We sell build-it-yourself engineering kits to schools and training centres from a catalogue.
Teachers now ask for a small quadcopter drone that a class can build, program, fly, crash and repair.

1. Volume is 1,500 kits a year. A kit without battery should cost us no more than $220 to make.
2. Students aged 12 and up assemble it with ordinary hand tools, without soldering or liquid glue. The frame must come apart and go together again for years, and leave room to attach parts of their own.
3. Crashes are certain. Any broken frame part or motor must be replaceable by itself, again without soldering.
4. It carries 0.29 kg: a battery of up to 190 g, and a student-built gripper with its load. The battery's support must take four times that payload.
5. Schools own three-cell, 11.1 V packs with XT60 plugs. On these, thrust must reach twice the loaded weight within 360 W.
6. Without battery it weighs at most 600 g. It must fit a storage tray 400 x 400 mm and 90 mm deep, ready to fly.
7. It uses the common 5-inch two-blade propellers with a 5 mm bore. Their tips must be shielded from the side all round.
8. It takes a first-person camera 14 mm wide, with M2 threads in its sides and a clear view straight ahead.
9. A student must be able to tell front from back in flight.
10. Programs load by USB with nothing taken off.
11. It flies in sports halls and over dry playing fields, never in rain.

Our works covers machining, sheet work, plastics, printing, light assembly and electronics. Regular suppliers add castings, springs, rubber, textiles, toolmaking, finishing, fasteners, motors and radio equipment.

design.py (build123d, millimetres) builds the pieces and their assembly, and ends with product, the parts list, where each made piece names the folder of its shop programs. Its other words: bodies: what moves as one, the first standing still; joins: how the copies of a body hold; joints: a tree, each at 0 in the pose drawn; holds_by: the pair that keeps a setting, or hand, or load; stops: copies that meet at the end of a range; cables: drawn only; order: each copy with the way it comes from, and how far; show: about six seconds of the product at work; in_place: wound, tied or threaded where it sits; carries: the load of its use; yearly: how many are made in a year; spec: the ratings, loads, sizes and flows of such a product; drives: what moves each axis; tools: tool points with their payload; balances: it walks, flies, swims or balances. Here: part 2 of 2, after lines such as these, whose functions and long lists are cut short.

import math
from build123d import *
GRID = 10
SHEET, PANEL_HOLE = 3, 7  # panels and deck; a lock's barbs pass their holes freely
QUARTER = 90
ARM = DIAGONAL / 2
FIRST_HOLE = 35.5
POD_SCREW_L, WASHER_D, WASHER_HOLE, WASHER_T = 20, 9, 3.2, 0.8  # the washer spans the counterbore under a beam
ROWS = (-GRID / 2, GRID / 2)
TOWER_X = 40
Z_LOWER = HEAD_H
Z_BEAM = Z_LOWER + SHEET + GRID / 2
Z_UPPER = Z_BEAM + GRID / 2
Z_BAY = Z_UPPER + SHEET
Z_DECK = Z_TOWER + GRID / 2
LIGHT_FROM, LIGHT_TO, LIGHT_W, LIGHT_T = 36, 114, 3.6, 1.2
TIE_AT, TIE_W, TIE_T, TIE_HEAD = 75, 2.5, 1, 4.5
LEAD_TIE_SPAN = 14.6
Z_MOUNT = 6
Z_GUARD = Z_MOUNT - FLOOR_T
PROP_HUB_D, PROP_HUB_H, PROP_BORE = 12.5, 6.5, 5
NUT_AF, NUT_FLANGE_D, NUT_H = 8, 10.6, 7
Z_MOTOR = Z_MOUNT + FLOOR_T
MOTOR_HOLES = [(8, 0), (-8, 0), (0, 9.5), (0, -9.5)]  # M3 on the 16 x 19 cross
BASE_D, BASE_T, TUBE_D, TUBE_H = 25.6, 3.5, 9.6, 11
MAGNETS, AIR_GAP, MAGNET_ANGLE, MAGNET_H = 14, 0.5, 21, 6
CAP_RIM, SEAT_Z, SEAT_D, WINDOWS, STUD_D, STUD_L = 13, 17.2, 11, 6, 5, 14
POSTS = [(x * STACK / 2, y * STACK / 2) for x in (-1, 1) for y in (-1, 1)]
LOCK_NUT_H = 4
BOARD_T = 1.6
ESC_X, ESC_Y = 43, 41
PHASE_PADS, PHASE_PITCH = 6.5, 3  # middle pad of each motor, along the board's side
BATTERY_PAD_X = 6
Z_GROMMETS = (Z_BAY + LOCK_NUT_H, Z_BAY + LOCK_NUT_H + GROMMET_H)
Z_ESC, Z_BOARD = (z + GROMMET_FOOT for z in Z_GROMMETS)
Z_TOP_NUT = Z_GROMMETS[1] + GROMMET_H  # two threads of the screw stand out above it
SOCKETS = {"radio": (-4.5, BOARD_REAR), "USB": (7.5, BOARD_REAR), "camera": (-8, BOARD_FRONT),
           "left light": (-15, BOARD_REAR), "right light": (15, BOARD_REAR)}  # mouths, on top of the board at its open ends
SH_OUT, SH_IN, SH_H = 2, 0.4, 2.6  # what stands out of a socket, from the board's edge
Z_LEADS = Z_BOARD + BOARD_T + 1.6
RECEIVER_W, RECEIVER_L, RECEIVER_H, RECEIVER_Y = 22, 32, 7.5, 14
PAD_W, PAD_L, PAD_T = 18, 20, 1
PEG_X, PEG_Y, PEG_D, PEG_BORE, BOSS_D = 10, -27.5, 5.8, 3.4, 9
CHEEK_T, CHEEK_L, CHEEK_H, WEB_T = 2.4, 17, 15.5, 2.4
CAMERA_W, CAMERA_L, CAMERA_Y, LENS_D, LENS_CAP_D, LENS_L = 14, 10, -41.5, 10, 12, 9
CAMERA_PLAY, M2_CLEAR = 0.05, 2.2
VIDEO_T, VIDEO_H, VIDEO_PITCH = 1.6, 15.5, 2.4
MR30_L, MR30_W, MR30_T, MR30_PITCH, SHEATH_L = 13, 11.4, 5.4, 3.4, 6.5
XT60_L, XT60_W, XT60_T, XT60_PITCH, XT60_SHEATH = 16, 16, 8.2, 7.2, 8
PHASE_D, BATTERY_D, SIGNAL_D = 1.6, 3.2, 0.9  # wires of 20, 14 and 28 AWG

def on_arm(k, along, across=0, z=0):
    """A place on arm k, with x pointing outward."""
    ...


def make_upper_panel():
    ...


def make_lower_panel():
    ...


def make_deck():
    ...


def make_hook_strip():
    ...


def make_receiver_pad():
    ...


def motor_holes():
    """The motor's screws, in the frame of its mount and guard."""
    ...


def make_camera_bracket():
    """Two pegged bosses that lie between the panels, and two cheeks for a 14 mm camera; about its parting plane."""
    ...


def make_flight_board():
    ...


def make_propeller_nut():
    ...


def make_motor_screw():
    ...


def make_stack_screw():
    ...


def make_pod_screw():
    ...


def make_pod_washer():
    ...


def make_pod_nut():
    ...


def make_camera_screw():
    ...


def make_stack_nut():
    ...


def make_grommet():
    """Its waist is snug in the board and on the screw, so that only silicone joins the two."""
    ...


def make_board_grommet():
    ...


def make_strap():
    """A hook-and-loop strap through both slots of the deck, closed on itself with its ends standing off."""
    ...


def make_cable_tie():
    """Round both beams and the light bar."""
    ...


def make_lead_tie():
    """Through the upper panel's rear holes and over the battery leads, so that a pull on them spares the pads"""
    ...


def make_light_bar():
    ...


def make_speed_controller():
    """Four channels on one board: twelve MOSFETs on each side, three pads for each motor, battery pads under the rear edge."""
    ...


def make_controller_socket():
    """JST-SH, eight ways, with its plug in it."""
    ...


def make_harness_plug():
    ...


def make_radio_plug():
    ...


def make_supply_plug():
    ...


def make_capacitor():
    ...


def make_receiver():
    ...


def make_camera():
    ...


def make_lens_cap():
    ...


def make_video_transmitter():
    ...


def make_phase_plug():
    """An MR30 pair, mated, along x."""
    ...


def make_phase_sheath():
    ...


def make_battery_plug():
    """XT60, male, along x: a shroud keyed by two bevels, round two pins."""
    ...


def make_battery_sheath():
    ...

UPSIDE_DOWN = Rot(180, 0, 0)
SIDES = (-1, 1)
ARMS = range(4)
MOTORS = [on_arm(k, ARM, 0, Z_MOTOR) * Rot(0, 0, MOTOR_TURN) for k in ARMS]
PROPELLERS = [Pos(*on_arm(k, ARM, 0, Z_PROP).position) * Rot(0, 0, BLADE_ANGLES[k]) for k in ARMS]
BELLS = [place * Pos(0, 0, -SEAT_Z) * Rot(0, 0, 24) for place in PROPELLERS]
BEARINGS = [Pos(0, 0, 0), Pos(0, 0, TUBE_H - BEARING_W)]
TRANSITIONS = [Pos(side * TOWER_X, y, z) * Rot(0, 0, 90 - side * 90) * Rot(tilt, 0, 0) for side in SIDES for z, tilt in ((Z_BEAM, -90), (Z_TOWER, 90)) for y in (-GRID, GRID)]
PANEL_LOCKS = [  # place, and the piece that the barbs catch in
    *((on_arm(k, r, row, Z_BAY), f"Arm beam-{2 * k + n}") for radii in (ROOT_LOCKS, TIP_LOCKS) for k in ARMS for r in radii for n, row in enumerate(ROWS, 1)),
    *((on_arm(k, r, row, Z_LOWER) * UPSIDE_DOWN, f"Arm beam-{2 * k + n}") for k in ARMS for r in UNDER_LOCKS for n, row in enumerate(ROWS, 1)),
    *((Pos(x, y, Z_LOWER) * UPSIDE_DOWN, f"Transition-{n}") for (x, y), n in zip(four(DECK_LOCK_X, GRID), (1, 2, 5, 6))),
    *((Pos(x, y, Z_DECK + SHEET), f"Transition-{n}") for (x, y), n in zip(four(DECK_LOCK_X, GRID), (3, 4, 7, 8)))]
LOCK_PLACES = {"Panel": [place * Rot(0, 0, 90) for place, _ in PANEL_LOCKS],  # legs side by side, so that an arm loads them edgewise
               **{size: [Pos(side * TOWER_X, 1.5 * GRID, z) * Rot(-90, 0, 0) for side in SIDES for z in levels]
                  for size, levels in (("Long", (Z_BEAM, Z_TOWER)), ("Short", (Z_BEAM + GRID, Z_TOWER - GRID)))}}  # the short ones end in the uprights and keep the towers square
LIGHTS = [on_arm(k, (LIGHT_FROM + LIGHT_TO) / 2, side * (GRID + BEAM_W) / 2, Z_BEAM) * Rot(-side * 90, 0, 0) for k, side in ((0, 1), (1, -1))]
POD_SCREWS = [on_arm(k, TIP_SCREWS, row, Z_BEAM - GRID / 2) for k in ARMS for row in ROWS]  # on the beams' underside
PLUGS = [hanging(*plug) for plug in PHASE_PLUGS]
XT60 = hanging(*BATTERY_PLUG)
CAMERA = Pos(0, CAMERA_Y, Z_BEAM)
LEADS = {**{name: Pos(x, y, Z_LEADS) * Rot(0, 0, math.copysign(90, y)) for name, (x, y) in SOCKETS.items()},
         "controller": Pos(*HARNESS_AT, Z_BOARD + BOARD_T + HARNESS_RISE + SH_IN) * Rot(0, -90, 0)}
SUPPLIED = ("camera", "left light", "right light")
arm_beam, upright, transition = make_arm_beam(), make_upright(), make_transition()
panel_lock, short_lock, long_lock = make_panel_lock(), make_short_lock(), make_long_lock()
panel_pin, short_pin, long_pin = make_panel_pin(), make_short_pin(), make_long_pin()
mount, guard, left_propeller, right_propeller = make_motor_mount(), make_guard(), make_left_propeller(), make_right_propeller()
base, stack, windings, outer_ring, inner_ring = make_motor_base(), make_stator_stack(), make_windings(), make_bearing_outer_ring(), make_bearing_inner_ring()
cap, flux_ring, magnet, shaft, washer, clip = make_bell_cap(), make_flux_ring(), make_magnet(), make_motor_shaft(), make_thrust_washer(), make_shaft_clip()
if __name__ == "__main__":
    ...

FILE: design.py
    propeller_nut, motor_screw, stack_screw, camera_screw = make_propeller_nut(), make_motor_screw(), make_stack_screw(), make_camera_screw()
    stack_nut, grommet, board_grommet = make_stack_nut(), make_grommet(), make_board_grommet()
    pod_screw, pod_washer, pod_nut = make_pod_screw(), make_pod_washer(), make_pod_nut()
    light_bar, phase_plug, phase_sheath, supply_plug = make_light_bar(), make_phase_plug(), make_phase_sheath(), make_supply_plug()
    assembly = Compound(children=[
        Location((0, 0, Z_LOWER)) * make_lower_panel(),  # Lower panel-1
        Location((0, 0, Z_UPPER)) * make_upper_panel(),  # Upper panel-1
        *[on_arm(k, FIRST_HOLE, row, Z_BEAM) * arm_beam for k in ARMS for row in ROWS],  # Arm beam
        *[Location((side * TOWER_X, 0, Z_BEAM), (90, 0, 90)) * upright for side in SIDES],  # Upright
        *[place * transition for place in TRANSITIONS],  # Transition
        Location((0, 0, Z_DECK)) * make_deck(),  # Deck-1
        Location((0, 0, Z_DECK + SHEET)) * make_hook_strip(),  # Hook strip-1
        Location((0, 0, Z_DECK)) * make_strap(),  # Battery strap-1
        *[place * panel_lock for place in LOCK_PLACES["Panel"]],  # Panel lock
        *[place * panel_pin for place in LOCK_PLACES["Panel"]],  # Panel pin
        *[place * long_lock for place in LOCK_PLACES["Long"]],  # Long lock
        *[place * long_pin for place in LOCK_PLACES["Long"]],  # Long pin
        *[place * short_lock for place in LOCK_PLACES["Short"]],  # Short lock
        *[place * short_pin for place in LOCK_PLACES["Short"]],  # Short pin
        *[on_arm(k, ARM, 0, Z_MOUNT) * mount for k in ARMS],  # Motor mount
        *[on_arm(k, ARM, 0, Z_GUARD) * guard for k in (0, 1)],  # Front guard
        *[on_arm(k, ARM, 0, Z_GUARD) * guard for k in (2, 3)],  # Rear guard
        *[on_arm(k, ARM, 0, Z_GUARD) * hole * UPSIDE_DOWN * motor_screw for k in ARMS for hole in motor_holes()],  # Motor screw
        *[place * Pos(0, 0, -WASHER_T) * UPSIDE_DOWN * pod_screw for place in POD_SCREWS],  # Pod screw
        *[place * Pos(0, 0, -WASHER_T) * pod_washer for place in POD_SCREWS],  # Pod washer
        *[place * Pos(0, 0, GRID + SHEET) * pod_nut for place in POD_SCREWS],  # Pod nut
        *[place * base for place in MOTORS],  # Motor base
        *[place * stack for place in MOTORS],  # Stator stack
        *[place * windings for place in MOTORS],  # Windings
        *[place * seat * outer_ring for place in MOTORS for seat in BEARINGS],  # Bearing outer ring
        *[place * seat * inner_ring for place in BELLS for seat in BEARINGS],  # Bearing inner ring
        *[place * shaft for place in BELLS],  # Motor shaft
        *[place * washer for place in BELLS],  # Thrust washer
        *[place * clip for place in BELLS],  # Shaft clip
        *[place * cap for place in BELLS],  # Bell cap
        *[place * flux_ring for place in BELLS],  # Flux ring
        *[place * Rot(0, 0, n * 360 / MAGNETS) * magnet for place in BELLS for n in range(MAGNETS)],  # Magnet
        *[PROPELLERS[k] * left_propeller for k in (0, 2)],  # Left propeller
        *[PROPELLERS[k] * right_propeller for k in (1, 3)],  # Right propeller
        *[place * Pos(0, 0, PROP_HUB_H) * propeller_nut for place in PROPELLERS],  # Propeller nut
        *[Location((x, y, Z_UPPER)) * UPSIDE_DOWN * stack_screw for x, y in POSTS],  # Stack screw
        *[Location((x, y, z)) * stack_nut for z in (Z_BAY, Z_TOP_NUT) for x, y in POSTS],  # Stack nut
        *[Location((x, y, Z_GROMMETS[0])) * grommet for x, y in POSTS],  # Grommet
        *[Location((x, y, Z_GROMMETS[1])) * board_grommet for x, y in POSTS],  # Board grommet
        Location((0, 0, Z_ESC)) * make_speed_controller(),  # Speed controller-1
        Location((0, 2.5 - ESC_Y / 2, Z_ESC + BOARD_T)) * make_controller_socket(),  # Controller socket-1
        Location((0, ESC_Y / 2, Z_ESC + BOARD_T)) * make_capacitor(),  # Capacitor-1
        Location((0, 0, Z_BOARD)) * make_flight_board(),  # Flight board-1
        LEADS["controller"] * make_harness_plug(),  # Harness plug-1
        LEADS["radio"] * make_radio_plug(),  # Radio plug-1
        *[LEADS[name] * supply_plug for name in SUPPLIED],  # Supply plug
        Location((0, RECEIVER_Y - 2, Z_LOWER + SHEET)) * make_receiver_pad(),  # Receiver pad-1
        Location((0, RECEIVER_Y, Z_LOWER + SHEET + PAD_T)) * make_receiver(),  # Receiver-1
        Location((0, 0, Z_BEAM)) * make_camera_bracket(),  # Camera bracket-1
        CAMERA * make_camera(),  # Camera-1
        CAMERA * make_lens_cap(),  # Lens cap-1
        CAMERA * make_video_transmitter(),  # Video transmitter-1
        *[CAMERA * Location((side * (CAMERA_W / 2 + CAMERA_PLAY + CHEEK_T), 0, 0), (0, side * 90, 0)) * camera_screw for side in SIDES],  # Camera screw
        *[place * light_bar for place in LIGHTS],  # Light bar
        on_arm(1, TIE_AT, -LIGHT_T / 2, Z_BEAM) * UPSIDE_DOWN * make_cable_tie(),  # Cable tie-1
        Location((0, -PEG_Y, Z_UPPER + (SHEET + BATTERY_D) / 2), (90, 90, 0)) * make_lead_tie(),  # Lead tie-1
        *[place * phase_plug for place in PLUGS],  # Phase plug
        *[place * Rot(0, 0, turn) * phase_sheath for place in PLUGS for turn in (0, 180)],  # Phase sheath
        XT60 * make_battery_plug(),  # Battery plug-1
        XT60 * make_battery_sheath(),  # Battery sheath-1
    ])


def cable(d, finish, *points):
    """A wire on the frame through points; at each it heads from the one before to the one after."""
    points = [Vector(p) for p in points]
    ways = [(points[min(k + 1, len(points) - 1)] - points[max(k - 1, 0)]).normalized() for k in range(len(points))]
    return {"d": d, "finish": finish, "through": [["frame", [round(v, 2) for v in p], [round(v, 3) for v in w]] for p, w in zip(points, ways)]}


def spot(place, x, y=0, z=0):
    return (place * Pos(x, y, z)).position


def phase_wires(k):
    """Three wires from the controller to plug k, and three from there under the arm to the motor."""
    sx, sy, _ = (math.copysign(1, v) for v in MOTORS[k].position)
    plug, inward, mouth, wires = PLUGS[k], -sx * sy, MR30_L / 2 + SHEATH_L, []
    for n in (-1, 0, 1):
        pole = n * sx * sy * MR30_PITCH
        inner = [(sx * (ESC_X / 2 - 2), sy * (PHASE_PADS + n * PHASE_PITCH), Z_ESC + BOARD_T + 2.1), (sx * (ESC_X / 2 + 3), sy * (PHASE_PADS + 5 + n * PHASE_PITCH), Z_ESC + 3.8),
                 (sx * 30.5, sy * (20 + n * 2.2), Z_ESC + 2.6), spot(plug, -mouth - 3, pole), spot(plug, -mouth, pole), spot(plug, -MR30_L / 2 - 1, pole)]
        loop = ([(86 + n, 22 + 2.5 * n, 24 - n), (95 - 2.5 * n, 31 + n, 16), (98 - 3 * n, 46 + n, 9)] if sy < 0 else
                [(83 + n, 24 + 2.5 * n, 22.5 - n), (90 - 2.5 * n, 25 + n, 14), (92 - 4 * n, 27 + n, 5), (97 - 3 * n, 42 + n, 2)])
        outer = [spot(plug, MR30_L / 2 + 1, pole), spot(plug, mouth, pole), spot(plug, mouth + 4, pole), *((sx * x, sy * y, z) for x, y, z in loop),
                 spot(on_arm(k, 114 - 2.5 * n), 0, inward * 21, 4), spot(on_arm(k, 122.5 - n), 0, inward * (7 - 2.2 * n), 2.8), spot(on_arm(k, 129), 0, -inward * 2 * n, 3.2),
                 spot(on_arm(k, 135), 0, -inward * 2 * n, 6.5), spot(on_arm(k, 140), 0, -inward * 2 * n, Z_MOTOR + 1.6), spot(on_arm(k, 143.5), 0, -inward * 1.8 * n, Z_MOTOR + 3.4)]
        wires += [cable(PHASE_D, "black silicone", *inner), cable(PHASE_D, "black silicone", *outer)]
    return wires


def battery_wire(side, colour):
    """For flight it is drawn taut into the deck's slot, and its end goes with the plug under the strap.
    Its 124 mm are less than the 132 mm from the tie to a rear disc and back to the slot, so that no loop reaches a blade."""
    pole, x, lying = -side * XT60_PITCH / 2, -side * (LEAD_TIE_SPAN - BATTERY_D) / 2, Z_BAY + BATTERY_D / 2
    return cable(BATTERY_D, colour, (-side * BATTERY_PAD_X, ESC_Y / 2 - 4, Z_ESC - 3.1), (x, -PEG_Y - TIE_W, lying + 0.15), (x, -PEG_Y + TIE_W, lying), (x, 46, lying), (-6 - side * 2.2, 72, 17),
                 (-12 - side * 1.8, 104, 13), (-19 - side * 2.6, 125 - side, 11), spot(XT60, -XT60_SHEATH - 6, pole), spot(XT60, -XT60_SHEATH, pole), spot(XT60, -1, pole))


def harness_wire(n, colour):
    """One of eight, from the controller's front socket round the right front post, and down into the flight board's socket."""
    a, mouth = n - 3.5, spot(LEADS["controller"], SH_OUT, n - 3.5)
    over = mouth.X + 3.2 + 0.4 * a
    return cable(SIGNAL_D, colour, (-a, -22, Z_ESC + 3.1), (1 - a * 0.9, -27 - a * 0.3, 26.5 - a * 0.2), (7.5 - a * 0.4, -30.5 - a * 0.5, 24.5 - a * 0.7), (16.5 + a * 0.3, -28 - a * 0.5, 27.5 - a * 0.8),
                 (22.5 + a * 0.8, -23.5 - a * 0.2, 34 - a * 0.4), (21.8 + a * 0.6, -18, 39.8 + n % 2 * SIGNAL_D), (over, mouth.Y - 5, 42 + n % 2 * 0.6), mouth + Vector(0.5, -1.2, 2.2), mouth)


def light_wire(k, lead, colour):
    """Between the panels to the rear, and up to the flight board."""
    sx, z = (-1, 1)[k], Z_BEAM + lead * 0.6
    x, y = SOCKETS[("left light", "right light")[k]]
    return cable(SIGNAL_D, colour, spot(on_arm(k, LIGHT_FROM), 0, -sx * 10.6, z), (sx * 15.4, -29.5, z), (sx * 14.9, -25, z), (sx * 14, -18, z), (sx * 13, 0, z), (sx * 13, 30, z),
                 (sx * 13.5 + lead * 0.6, 39, 16), (x + lead * 0.6, 39, 28), (x + lead * 0.5, y + 5.5, Z_LEADS - 0.8), (x + lead * 0.5, y + SH_OUT, Z_LEADS))


def camera_wire(lead, colour):
    """From its pad on the transmitter, behind the aerial, to the flight board: lead 1 is 5 V on the socket's pin 1, lead -1 ground on pin 2."""
    x, y = SOCKETS["camera"]
    return cable(SIGNAL_D, colour, ((3 - lead) / 2 * VIDEO_PITCH, CAMERA_Y + 5.8, 19.2), (1.8 - lead * 0.8, -34, 23), (-4 - lead * 0.8, -30.5, 29),
                 (x - lead * 0.5, y - 6, Z_LEADS - 1), (x - lead * 0.5, y - SH_OUT, Z_LEADS))


def video_wire(n, colour):
    """One of three, looped under the lens from the camera to its transmitter."""
    r, under, nose = 4 + n * SIGNAL_D, Z_BEAM - CAMERA_W / 2, CAMERA_Y - 8
    return cable(SIGNAL_D, colour, (-r, CAMERA_Y - 2, under), (-r, CAMERA_Y - 4, 1.6), (-r, nose, 1), (-0.7 * r, nose - 0.7 * r, 1), (0, nose - r, 1), (0.7 * r, nose - 0.7 * r, 1), (r, nose, 1),
                 (r, CAMERA_Y - 1, 1), (r, CAMERA_Y + 3, 1.3), (r, CAMERA_Y + (CAMERA_L + VIDEO_T) / 2, under))


def names(piece, numbers):
    return [f"{piece}-{n + 1}" for n in numbers]


def rotor(k):
    return [*(f"{piece}-{k + 1}" for piece in ("Bell cap", "Flux ring", "Motor shaft", "Thrust washer", "Shaft clip")),
            *names("Magnet", range(k * MAGNETS, (k + 1) * MAGNETS)), *names("Bearing inner ring", (2 * k, 2 * k + 1))]


def stator(k):
    return [*(f"{piece}-{k + 1}" for piece in ("Motor base", "Stator stack", "Windings")), *names("Bearing outer ring", (2 * k, 2 * k + 1))]


def put(copies, way, travel):
    return {"put": copies, "from": [round(v, 4) for v in way], "travel": travel}


def locked(size, numbers):
    """The sleeves snap in; then each pin goes in open, and is turned a quarter clockwise. An open lock also goes in and out with its pin in it."""
    steps = []
    for n in numbers:
        at, axis = LOCK_PLACES[size][n].position, LOCK_PLACES[size][n].z_axis.direction
        steps += [put([f"{size} lock-{n + 1}"], axis, 35), {**put([f"{size} pin-{n + 1}"], axis, 35), "turn": {"at": list(at), "axis": list(axis), "angle": QUARTER}}]
    return steps


def tower(t):
    front, rear = names("Transition", (4 * t, 4 * t + 2)), names("Transition", (4 * t + 1, 4 * t + 3))
    return {"group": f"tower {t + 1}", "steps": [{"put": [f"Upright-{t + 1}"]}, *(put([name], FRONT, 20) for name in front), *(put([name], REAR, 20) for name in rear),
                                                 *locked("Long", (2 * t, 2 * t + 1)), *locked("Short", (2 * t, 2 * t + 1))]}


def pod(k):
    return {"group": f"pod {k + 1}", "steps": [{"put": [GUARDS[k]]}, put([f"Motor mount-{k + 1}"], UP, 40), put(stator(k) + rotor(k), UP, 40),
                                               put(names("Motor screw", range(4 * k, 4 * k + 4)), DOWN, 15)]}


def made(folder, material, finish):
    return {"folder": folder, "material": material, "finish": finish}


def bought(name, material, finish, grams, **more):
    return {"bought": name, "material": material, "finish": finish, "grams": grams, **more}


def thread(male, d, pitch, start, end):
    return {"male": male, "d": d, "pitch": pitch, "from": list(start), "to": list(end)}


UP, DOWN, FRONT, REAR = (0, 0, 1), (0, 0, -1), (0, -1, 0), (0, 1, 0)
ROTORS = ["front left rotor", "front right rotor", "rear right rotor", "rear left rotor"]
SPIN = (1, -1, 1, -1)
GUARDS = ["Front guard-1", "Front guard-2", "Rear guard-1", "Rear guard-2"]
PROPS = ["Left propeller-1", "Right propeller-1", "Left propeller-2", "Right propeller-2"]
CATCHES = {"Panel": [[piece] for _, piece in PANEL_LOCKS],
           "Long": [[f"Transition-{n + 2}", f"Upright-{n // 4 + 1}", f"Transition-{n + 1}"] for n in (0, 2, 4, 6)],
           "Short": [[f"Transition-{n + 2}", f"Upright-{n // 4 + 1}"] for n in (0, 2, 4, 6)]}
LOCKS = [(f"{size} lock-{n + 1}", f"{size} pin-{n + 1}", f"{size.lower()} pin {n + 1}", place, CATCHES[size][n])
         for size, places in LOCK_PLACES.items() for n, place in enumerate(places)]  # sleeve, pin, the pin's body and joint, place, the pieces that it snaps through
MOTOR = "brushless outrunner motor 2205, 2300 KV, 27 A, M5 stud"
CONTROLLER = "four-channel brushless speed controller with current limit, 65 A, 3 to 6 cells, 30.5 mm holes"
FPV = "14 mm camera with brass M2 inserts and 5.8 GHz 25 mW video transmitter, 5 V 0.25 A"
MR30, XT60_NAME = "MR30 three-pole connector pair, 15 A, 30 A peak", "XT60 battery plug, male, 30 A, 60 A peak"
NYLON, FILLED_NYLON, BLACK = "PA6", "PA6-GF30", "#262628 plastic"

product = {
    "name": "Educational quadcopter drone kit",
    "yearly": 1500,
    "pieces": {
        "Lower panel": made("lower_panel", "ABS", "#18181a plastic"),
        "Upper panel": made("upper_panel", "ABS", "#18181a plastic"),
        "Deck": made("deck", "ABS", "#38383b plastic"),
        "Arm beam": made("arm_beam", FILLED_NYLON, BLACK),
        "Upright": made("upright", FILLED_NYLON, BLACK),
        "Transition": made("transition", FILLED_NYLON, "#323235 plastic"),
        "Motor mount": made("motor_mount", FILLED_NYLON, "#3c3c3e plastic"),
        "Camera bracket": made("camera_bracket", NYLON, "#323235 plastic"),
        "Front guard": made("guard", FILLED_NYLON, "#9bdc3c plastic"),
        "Rear guard": made("guard", FILLED_NYLON, "#ee8412 plastic"),
        **{f"{size} lock": made(f"{size.lower()}_lock", "acetal (POM)", "#c4cacf plastic") for size in LOCK_PLACES},
        **{f"{size} pin": made(f"{size.lower()}_pin", FILLED_NYLON, "#141416 plastic") for size in LOCK_PLACES},
        "Flight board": made("flight_board", "FR4", "black"),
        "Hook strip": made("hook_strip", "fabric", "#1c1c1c fabric"),
        "Receiver pad": made("receiver_pad", "foam", "dark grey foam"),
        "Motor base": bought(MOTOR, "aluminium 7075", "#8e3fa6 anodised", 3.4, threads=[thread(False, 3, 0.5, (x, y, 0), (x, y, BASE_T)) for x, y in MOTOR_HOLES]),
        "Stator stack": bought(MOTOR, "silicon steel", "#20302a paint", 6.2),
        "Windings": bought(MOTOR, "copper", "copper", 4),
        "Bearing outer ring": bought(MOTOR, "bearing steel", "steel", 0.6),
        "Bearing inner ring": bought(MOTOR, "bearing steel", "steel", 0.2),
        "Motor shaft": bought(MOTOR, "hardened steel", "steel", 1),
        "Thrust washer": bought(MOTOR, "brass", "brass", 0.02),
        "Shaft clip": bought(MOTOR, "spring steel", "blackened steel", 0.08),
        "Bell cap": bought(MOTOR, "aluminium 7075", "#8e3fa6 anodised", 3.5, threads=[thread(True, STUD_D, 0.8, (0, 0, SEAT_Z), (0, 0, SEAT_Z + STUD_L))]),
        "Flux ring": bought(MOTOR, "steel", "black paint", 5.3),
        "Magnet": bought(MOTOR, "neodymium", "nickel", 0.29),
        **{f"{hand} propeller": bought(f"two-blade propeller 5 x 4.5 in, {turning}, 5 mm bore, balanced", FILLED_NYLON, "#fae05a plastic", 3.2)
           for hand, turning in (("Left", "anticlockwise"), ("Right", "clockwise"))},
        "Propeller nut": bought("flanged nylon-insert lock nut M5, aluminium", "aluminium 7075", "#a83cb0 anodised", 0.7, threads=[thread(False, STUD_D, 0.8, (0, 0, 0), (0, 0, NUT_H))]),
        "Motor screw": {"bought": "ISO7380 M3x8", "finish": "blackened steel"},  # bought with a thread-locking patch
        "Pod screw": bought("button-head screw M3x20, aluminium", "aluminium 7075", "#a83cb0 anodised", 0.47, threads=[thread(True, 3, 0.5, (0, 0, 0), (0, 0, -POD_SCREW_L))]),
        "Pod washer": bought("large washer M3, 9 mm wide, steel", "steel", "blackened steel", 0.35),
        "Pod nut": bought("nylon-insert lock nut M3, aluminium", "aluminium 7075", "#a83cb0 anodised", 0.18, threads=[thread(False, 3, 0.5, (0, 0, 0), (0, 0, LOCK_NUT_H))]),
        "Stack screw": {"bought": "ISO7380 M3x25", "finish": "blackened steel"},
        "Camera screw": {"bought": "ISO7045 M2x5", "finish": "blackened steel"},
        "Stack nut": {"bought": "ISO10511 M3", "finish": "blackened steel"},
        "Grommet": bought("damping grommet M3 for a 4 mm hole, silicone", "silicone", "#1f86c8 rubber", 0.13),
        "Board grommet": bought("damping grommet M3 for a 4 mm hole, soft silicone", "silicone", "#e4e4dc rubber", 0.13),
        "Speed controller": bought(CONTROLLER, "FR4", "#1c1c1e paint", 14),
        "Controller socket": bought(CONTROLLER, "PA6", "white plastic", 0.3),
        "Capacitor": bought(CONTROLLER, "aluminium", "black plastic", 1.5),
        "Harness plug": bought("JST-SH plug, eight ways, 1 A", "PA6", "white plastic", 0.1),
        "Radio plug": bought("JST-SH plug, ten ways, 1 A", "PA6", "white plastic", 0.1),
        "Supply plug": bought("JST-SH plug, two ways, 1 A", "PA6", "white plastic", 0.04),
        "Receiver": bought("eight-channel 2.4 GHz radio receiver with failsafe, 5 V 0.04 A", "ABS", "black plastic", 7),
        "Camera": bought(FPV, "ABS", "#2c2c2e plastic", 4.5, threads=[thread(False, 2, 0.4, (side * CAMERA_W / 2, 0, 0), (side * (CAMERA_W / 2 - 3.5), 0, 0)) for side in SIDES]),
        "Lens cap": bought(FPV, "PP", "#4a4c52 plastic", 0.2),
        "Video transmitter": bought(FPV, "FR4", "#3a3a34 paint", 1.5),
        "Light bar": bought("self-adhesive LED light bar, white, 78 mm, 5 V 0.3 W", "silicone", "#dcdcda plastic", 0.6),
        "Battery strap": bought("hook-and-loop battery strap 12 x 200", "fabric", "#202022 fabric", 3),
        "Cable tie": bought("orange nylon zip tie, 2.5 wide, drawn round the arm", "PA6", "#ff8a3c plastic", 0.25),
        "Lead tie": bought("black nylon zip tie, 2.5 wide", "PA6", "black plastic", 0.2, flexible=True),
        "Phase plug": bought(MR30, "PA6", "#f8cf30 plastic", 2.2),
        "Phase sheath": bought(MR30, "PA6", "#4c4c50 plastic", 0.3),
        "Battery plug": bought(XT60_NAME, "PA6", "#f8cf30 plastic", 3.5),
        "Battery sheath": bought(XT60_NAME, "PA6", "#4c4c50 plastic", 0.8)},
    "bodies": {"frame": ["Lower panel-1"], **{ROTORS[k]: [*rotor(k), PROPS[k], f"Propeller nut-{k + 1}"] for k in ARMS}, **{body: [pin] for _, pin, body, _, _ in LOCKS}},
    # The glued pieces are self-adhesive
    "joins": [*([sleeve, piece, "snap"] for sleeve, _, _, _, pieces in LOCKS for piece in pieces),
              ["Hook strip-1", "Deck-1", "glue"], ["Receiver pad-1", "Lower panel-1", "glue"], ["Receiver-1", "Receiver pad-1", "glue"],
              ["Light bar-1", "Arm beam-2", "glue"], ["Light bar-2", "Arm beam-3", "glue"],
              ["Cable tie-1", "Arm beam-4", "tie"], ["Lead tie-1", "Upper panel-1", "tie"],
              ["Capacitor-1", "Speed controller-1", "solder"], ["Controller socket-1", "Speed controller-1", "solder"]],
    # The camera can be levelled about its two screws before they clamp it; it is fixed here
    "joints": [{"name": ROTORS[k], "type": "hinge", "on": "frame", "moves": ROTORS[k], "at": list(MOTORS[k].position), "axis": UP} for k in ARMS]
              + [{"name": body, "type": "hinge", "on": "frame", "moves": body, "at": list(place.position), "axis": list(place.z_axis.direction),
                  "range": [0, QUARTER], "holds_by": [pin, sleeve]} for sleeve, pin, body, place, _ in LOCKS],  # locked at 0, open at a quarter turn
    "stops": [{"joint": body, "at": end, "between": [pin, sleeve]} for sleeve, pin, body, _, _ in LOCKS for end in (0, QUARTER)],
    # Direct drive at 0.00415 N m an ampere: 8.1 A rated, 15 A peak; 22,000 rpm on three cells.
    "drives": [{"joint": ROTORS[k], "by": [f"Stator stack-{k + 1}", f"Flux ring-{k + 1}"], "rated": 0.034, "peak": 0.062, "speed": 132000} for k in ARMS],
    "balances": True,
    "tools": [{"on": "Deck-1", "at": [0, 0, Z_DECK + SHEET], "payload_kg": 0.29}],  # the battery, and a grabber with its load
    "carries": [{"on": ["Deck-1"], "newtons": 12}],  # the payload at four times its weight
    # Rails
    #   11.1 V, 12 A hovering, 32 A climbing, 60 A for seconds: three-cell pack (strapped on for flight) > XT60, which is the switch > 14 AWG pair > speed controller
    #     this rail still lacks the fuse that it needs beside the XT60: the controller limits its current, and the flight board watches the pack's voltage, but neither can open a shorted lead
    #   11.1 V, 0.3 A, 0.8 A with a grabber's servo stalled: speed controller > eight-way harness > 1.5 A resettable fuse on the flight board
    #   5 V, 2 A: the flight board's step-down converter > camera, light bars, servo socket, and a Schottky diode to the logic rail
    #   4.7 V, 0.15 A, logic: from the converter or from USB, each through its own diode, so that neither feeds the other or the motors > processor, receiver
    #   3.3 V, 0.6 A: the flight board's regulator > gyro, accelerometer, compass, barometer
    # Drivers and inputs
    #   each motor, 15 A peak: one 65 A channel of the controller > three 20 AWG wires > MR30 > motor leads; throttle by the harness from outputs 1 to 4
    #   receiver: sleeved ten-way lead to inputs 1 to 8; disarming, loss of signal, a jammed rotor or tipping over cuts all four throttles
    #   programs load through the micro-USB socket at the rear, its TVS array and its serial bridge
    #   compass: the program takes off the motors' field by the harness's current signal; an outside compass plugs into the seven-way I2C socket, servos into the six-way one
    #   camera and light bars: a red and black pair each, from the 5 V rail; red is on pin 1 of every socket
    "cables": [*(wire for k in ARMS for wire in phase_wires(k)),
               battery_wire(-1, "red silicone"), battery_wire(1, "black silicone"),
               *(harness_wire(n, f"{colour} plastic") for n, colour in enumerate(("white", "white", "white", "white", "yellow", "#2aa0b0", "black", "red"))),
               *(light_wire(k, lead, colour) for k in (0, 1) for lead, colour in ((1, "red plastic"), (-1, "black plastic"))),
               camera_wire(1, "red plastic"), camera_wire(-1, "black plastic"),
               *(video_wire(n, f"{colour} plastic") for n, colour in enumerate(("red", "yellow", "black"), -1)),
               cable(2.4, "black plastic", (0, RECEIVER_Y + 18, 9.75), (0, 37, 10.6), (0, 45, 19), (-2, 45, 28), (-4.5, 37, Z_LEADS - 0.8), spot(LEADS["radio"], SH_OUT)),
               *(cable(1.1, "grey plastic", (side * 8, RECEIVER_Y + 16, 9), (side * 9, 42, 8), (side * 14, 62, 6)) for side in SIDES),  # radio aerials
               cable(3.4, "#38383a rubber", (-2.4, CAMERA_Y + 5.8, 19.2), (-0.8, -36, 25), (4, -32.5, 33.5), (13, -27.5, 44.5))],  # video aerial
    "order": [tower(0), tower(1), *(pod(k) for k in ARMS),
              {"group": "nose", "steps": [{"put": ["Camera bracket-1"]}, put(["Camera-1", "Lens cap-1", "Video transmitter-1"], FRONT, 30),
                                          put(["Camera screw-1"], (-1, 0, 0), 10), put(["Camera screw-2"], (1, 0, 0), 10)]},
              {"group": "bay floor", "steps": [{"put": ["Upper panel-1"]}, put(names("Stack screw", ARMS), DOWN, 25), put(names("Stack nut", ARMS), UP, 25),
                                               {"put": ["Lead tie-1"], "in_place": "tied"}]},  # drawn tight once the battery leads lie in it
              {"group": "deck", "steps": [{"put": ["Deck-1"]}, put(["Hook strip-1"], UP, 10), {"put": ["Battery strap-1"], "in_place": "threaded"}]},
              {"group": "controller", "steps": [{"put": ["Speed controller-1", "Controller socket-1", "Capacitor-1"]}, put(names("Grommet", ARMS), UP, 10)]},
              {"group": "pilot", "steps": [{"put": ["Flight board-1"]}, put(names("Board grommet", ARMS), UP, 10)]},
              {"put": ["Lower panel-1"]}, put(["Receiver pad-1"], UP, 10), put(["Receiver-1"], UP, 20), put(["@nose"], UP, 25),
              *(put([name], UP, 20) for name in names("Arm beam", range(8))), put(["@bay floor"], UP, 30), *locked("Panel", range(16)), *locked("Panel", range(24, 32)),
              put(["@tower 1"], (-1, 0, 0), 40), put(["@tower 2"], (1, 0, 0), 40), *locked("Panel", range(32, 36)),
              *(put([f"Light bar-{k + 1}"], LIGHTS[k].z_axis.direction, 10) for k in (0, 1)), {"put": ["Cable tie-1"], "in_place": "tied"},
              *(put([f"@pod {k + 1}"], UP, 50) for k in ARMS), *locked("Panel", range(16, 24)),
              put(names("Pod washer", range(8)), DOWN, 25), put(names("Pod screw", range(8)), DOWN, 25), put(names("Pod nut", range(8)), UP, 20),
              put(["@controller"], UP, 40), put(["@pilot"], UP, 30), put(names("Stack nut", range(4, 8)), UP, 15),
              *(put([plug], LEADS[name].x_axis.direction, 5) for name, plug in zip(("controller", "radio", *SUPPLIED), ("Harness plug-1", "Radio plug-1", *names("Supply plug", range(3))))),
              *(put([f"Phase plug-{k + 1}", *names("Phase sheath", (2 * k, 2 * k + 1))], UP, 40) for k in ARMS), put(["Battery plug-1", "Battery sheath-1"], REAR, 40),
              put(["@deck"], UP, 20), *locked("Panel", range(36, 40)),
              *(put([PROPS[k]], UP, 25) for k in ARMS), put(names("Propeller nut", ARMS), UP, 20)],
    "show": [{"light": True, "seconds": 0.5},
             *({"move": {ROTORS[k]: SPIN[k] * 360 * turns[k] for k in ARMS}, "seconds": seconds, "steady": True}
               for turns, seconds in (((1, 1, 1, 1), 1), ((6, 6, 6, 6), 1.5), ((10, 10, 13, 13), 1.5), ((18, 15, 21, 18), 1.5)))],
    "spec": {"grams": 505,
             "size": [360, 360, 75], "volts": 11.1, "watts": 360,
             "loads": [{"on": f"Motor mount-{k + 1}", "newtons": 6, "way": UP, "at": list(MOTORS[k].position)} for k in ARMS]}}  # a rotor's greatest thrust
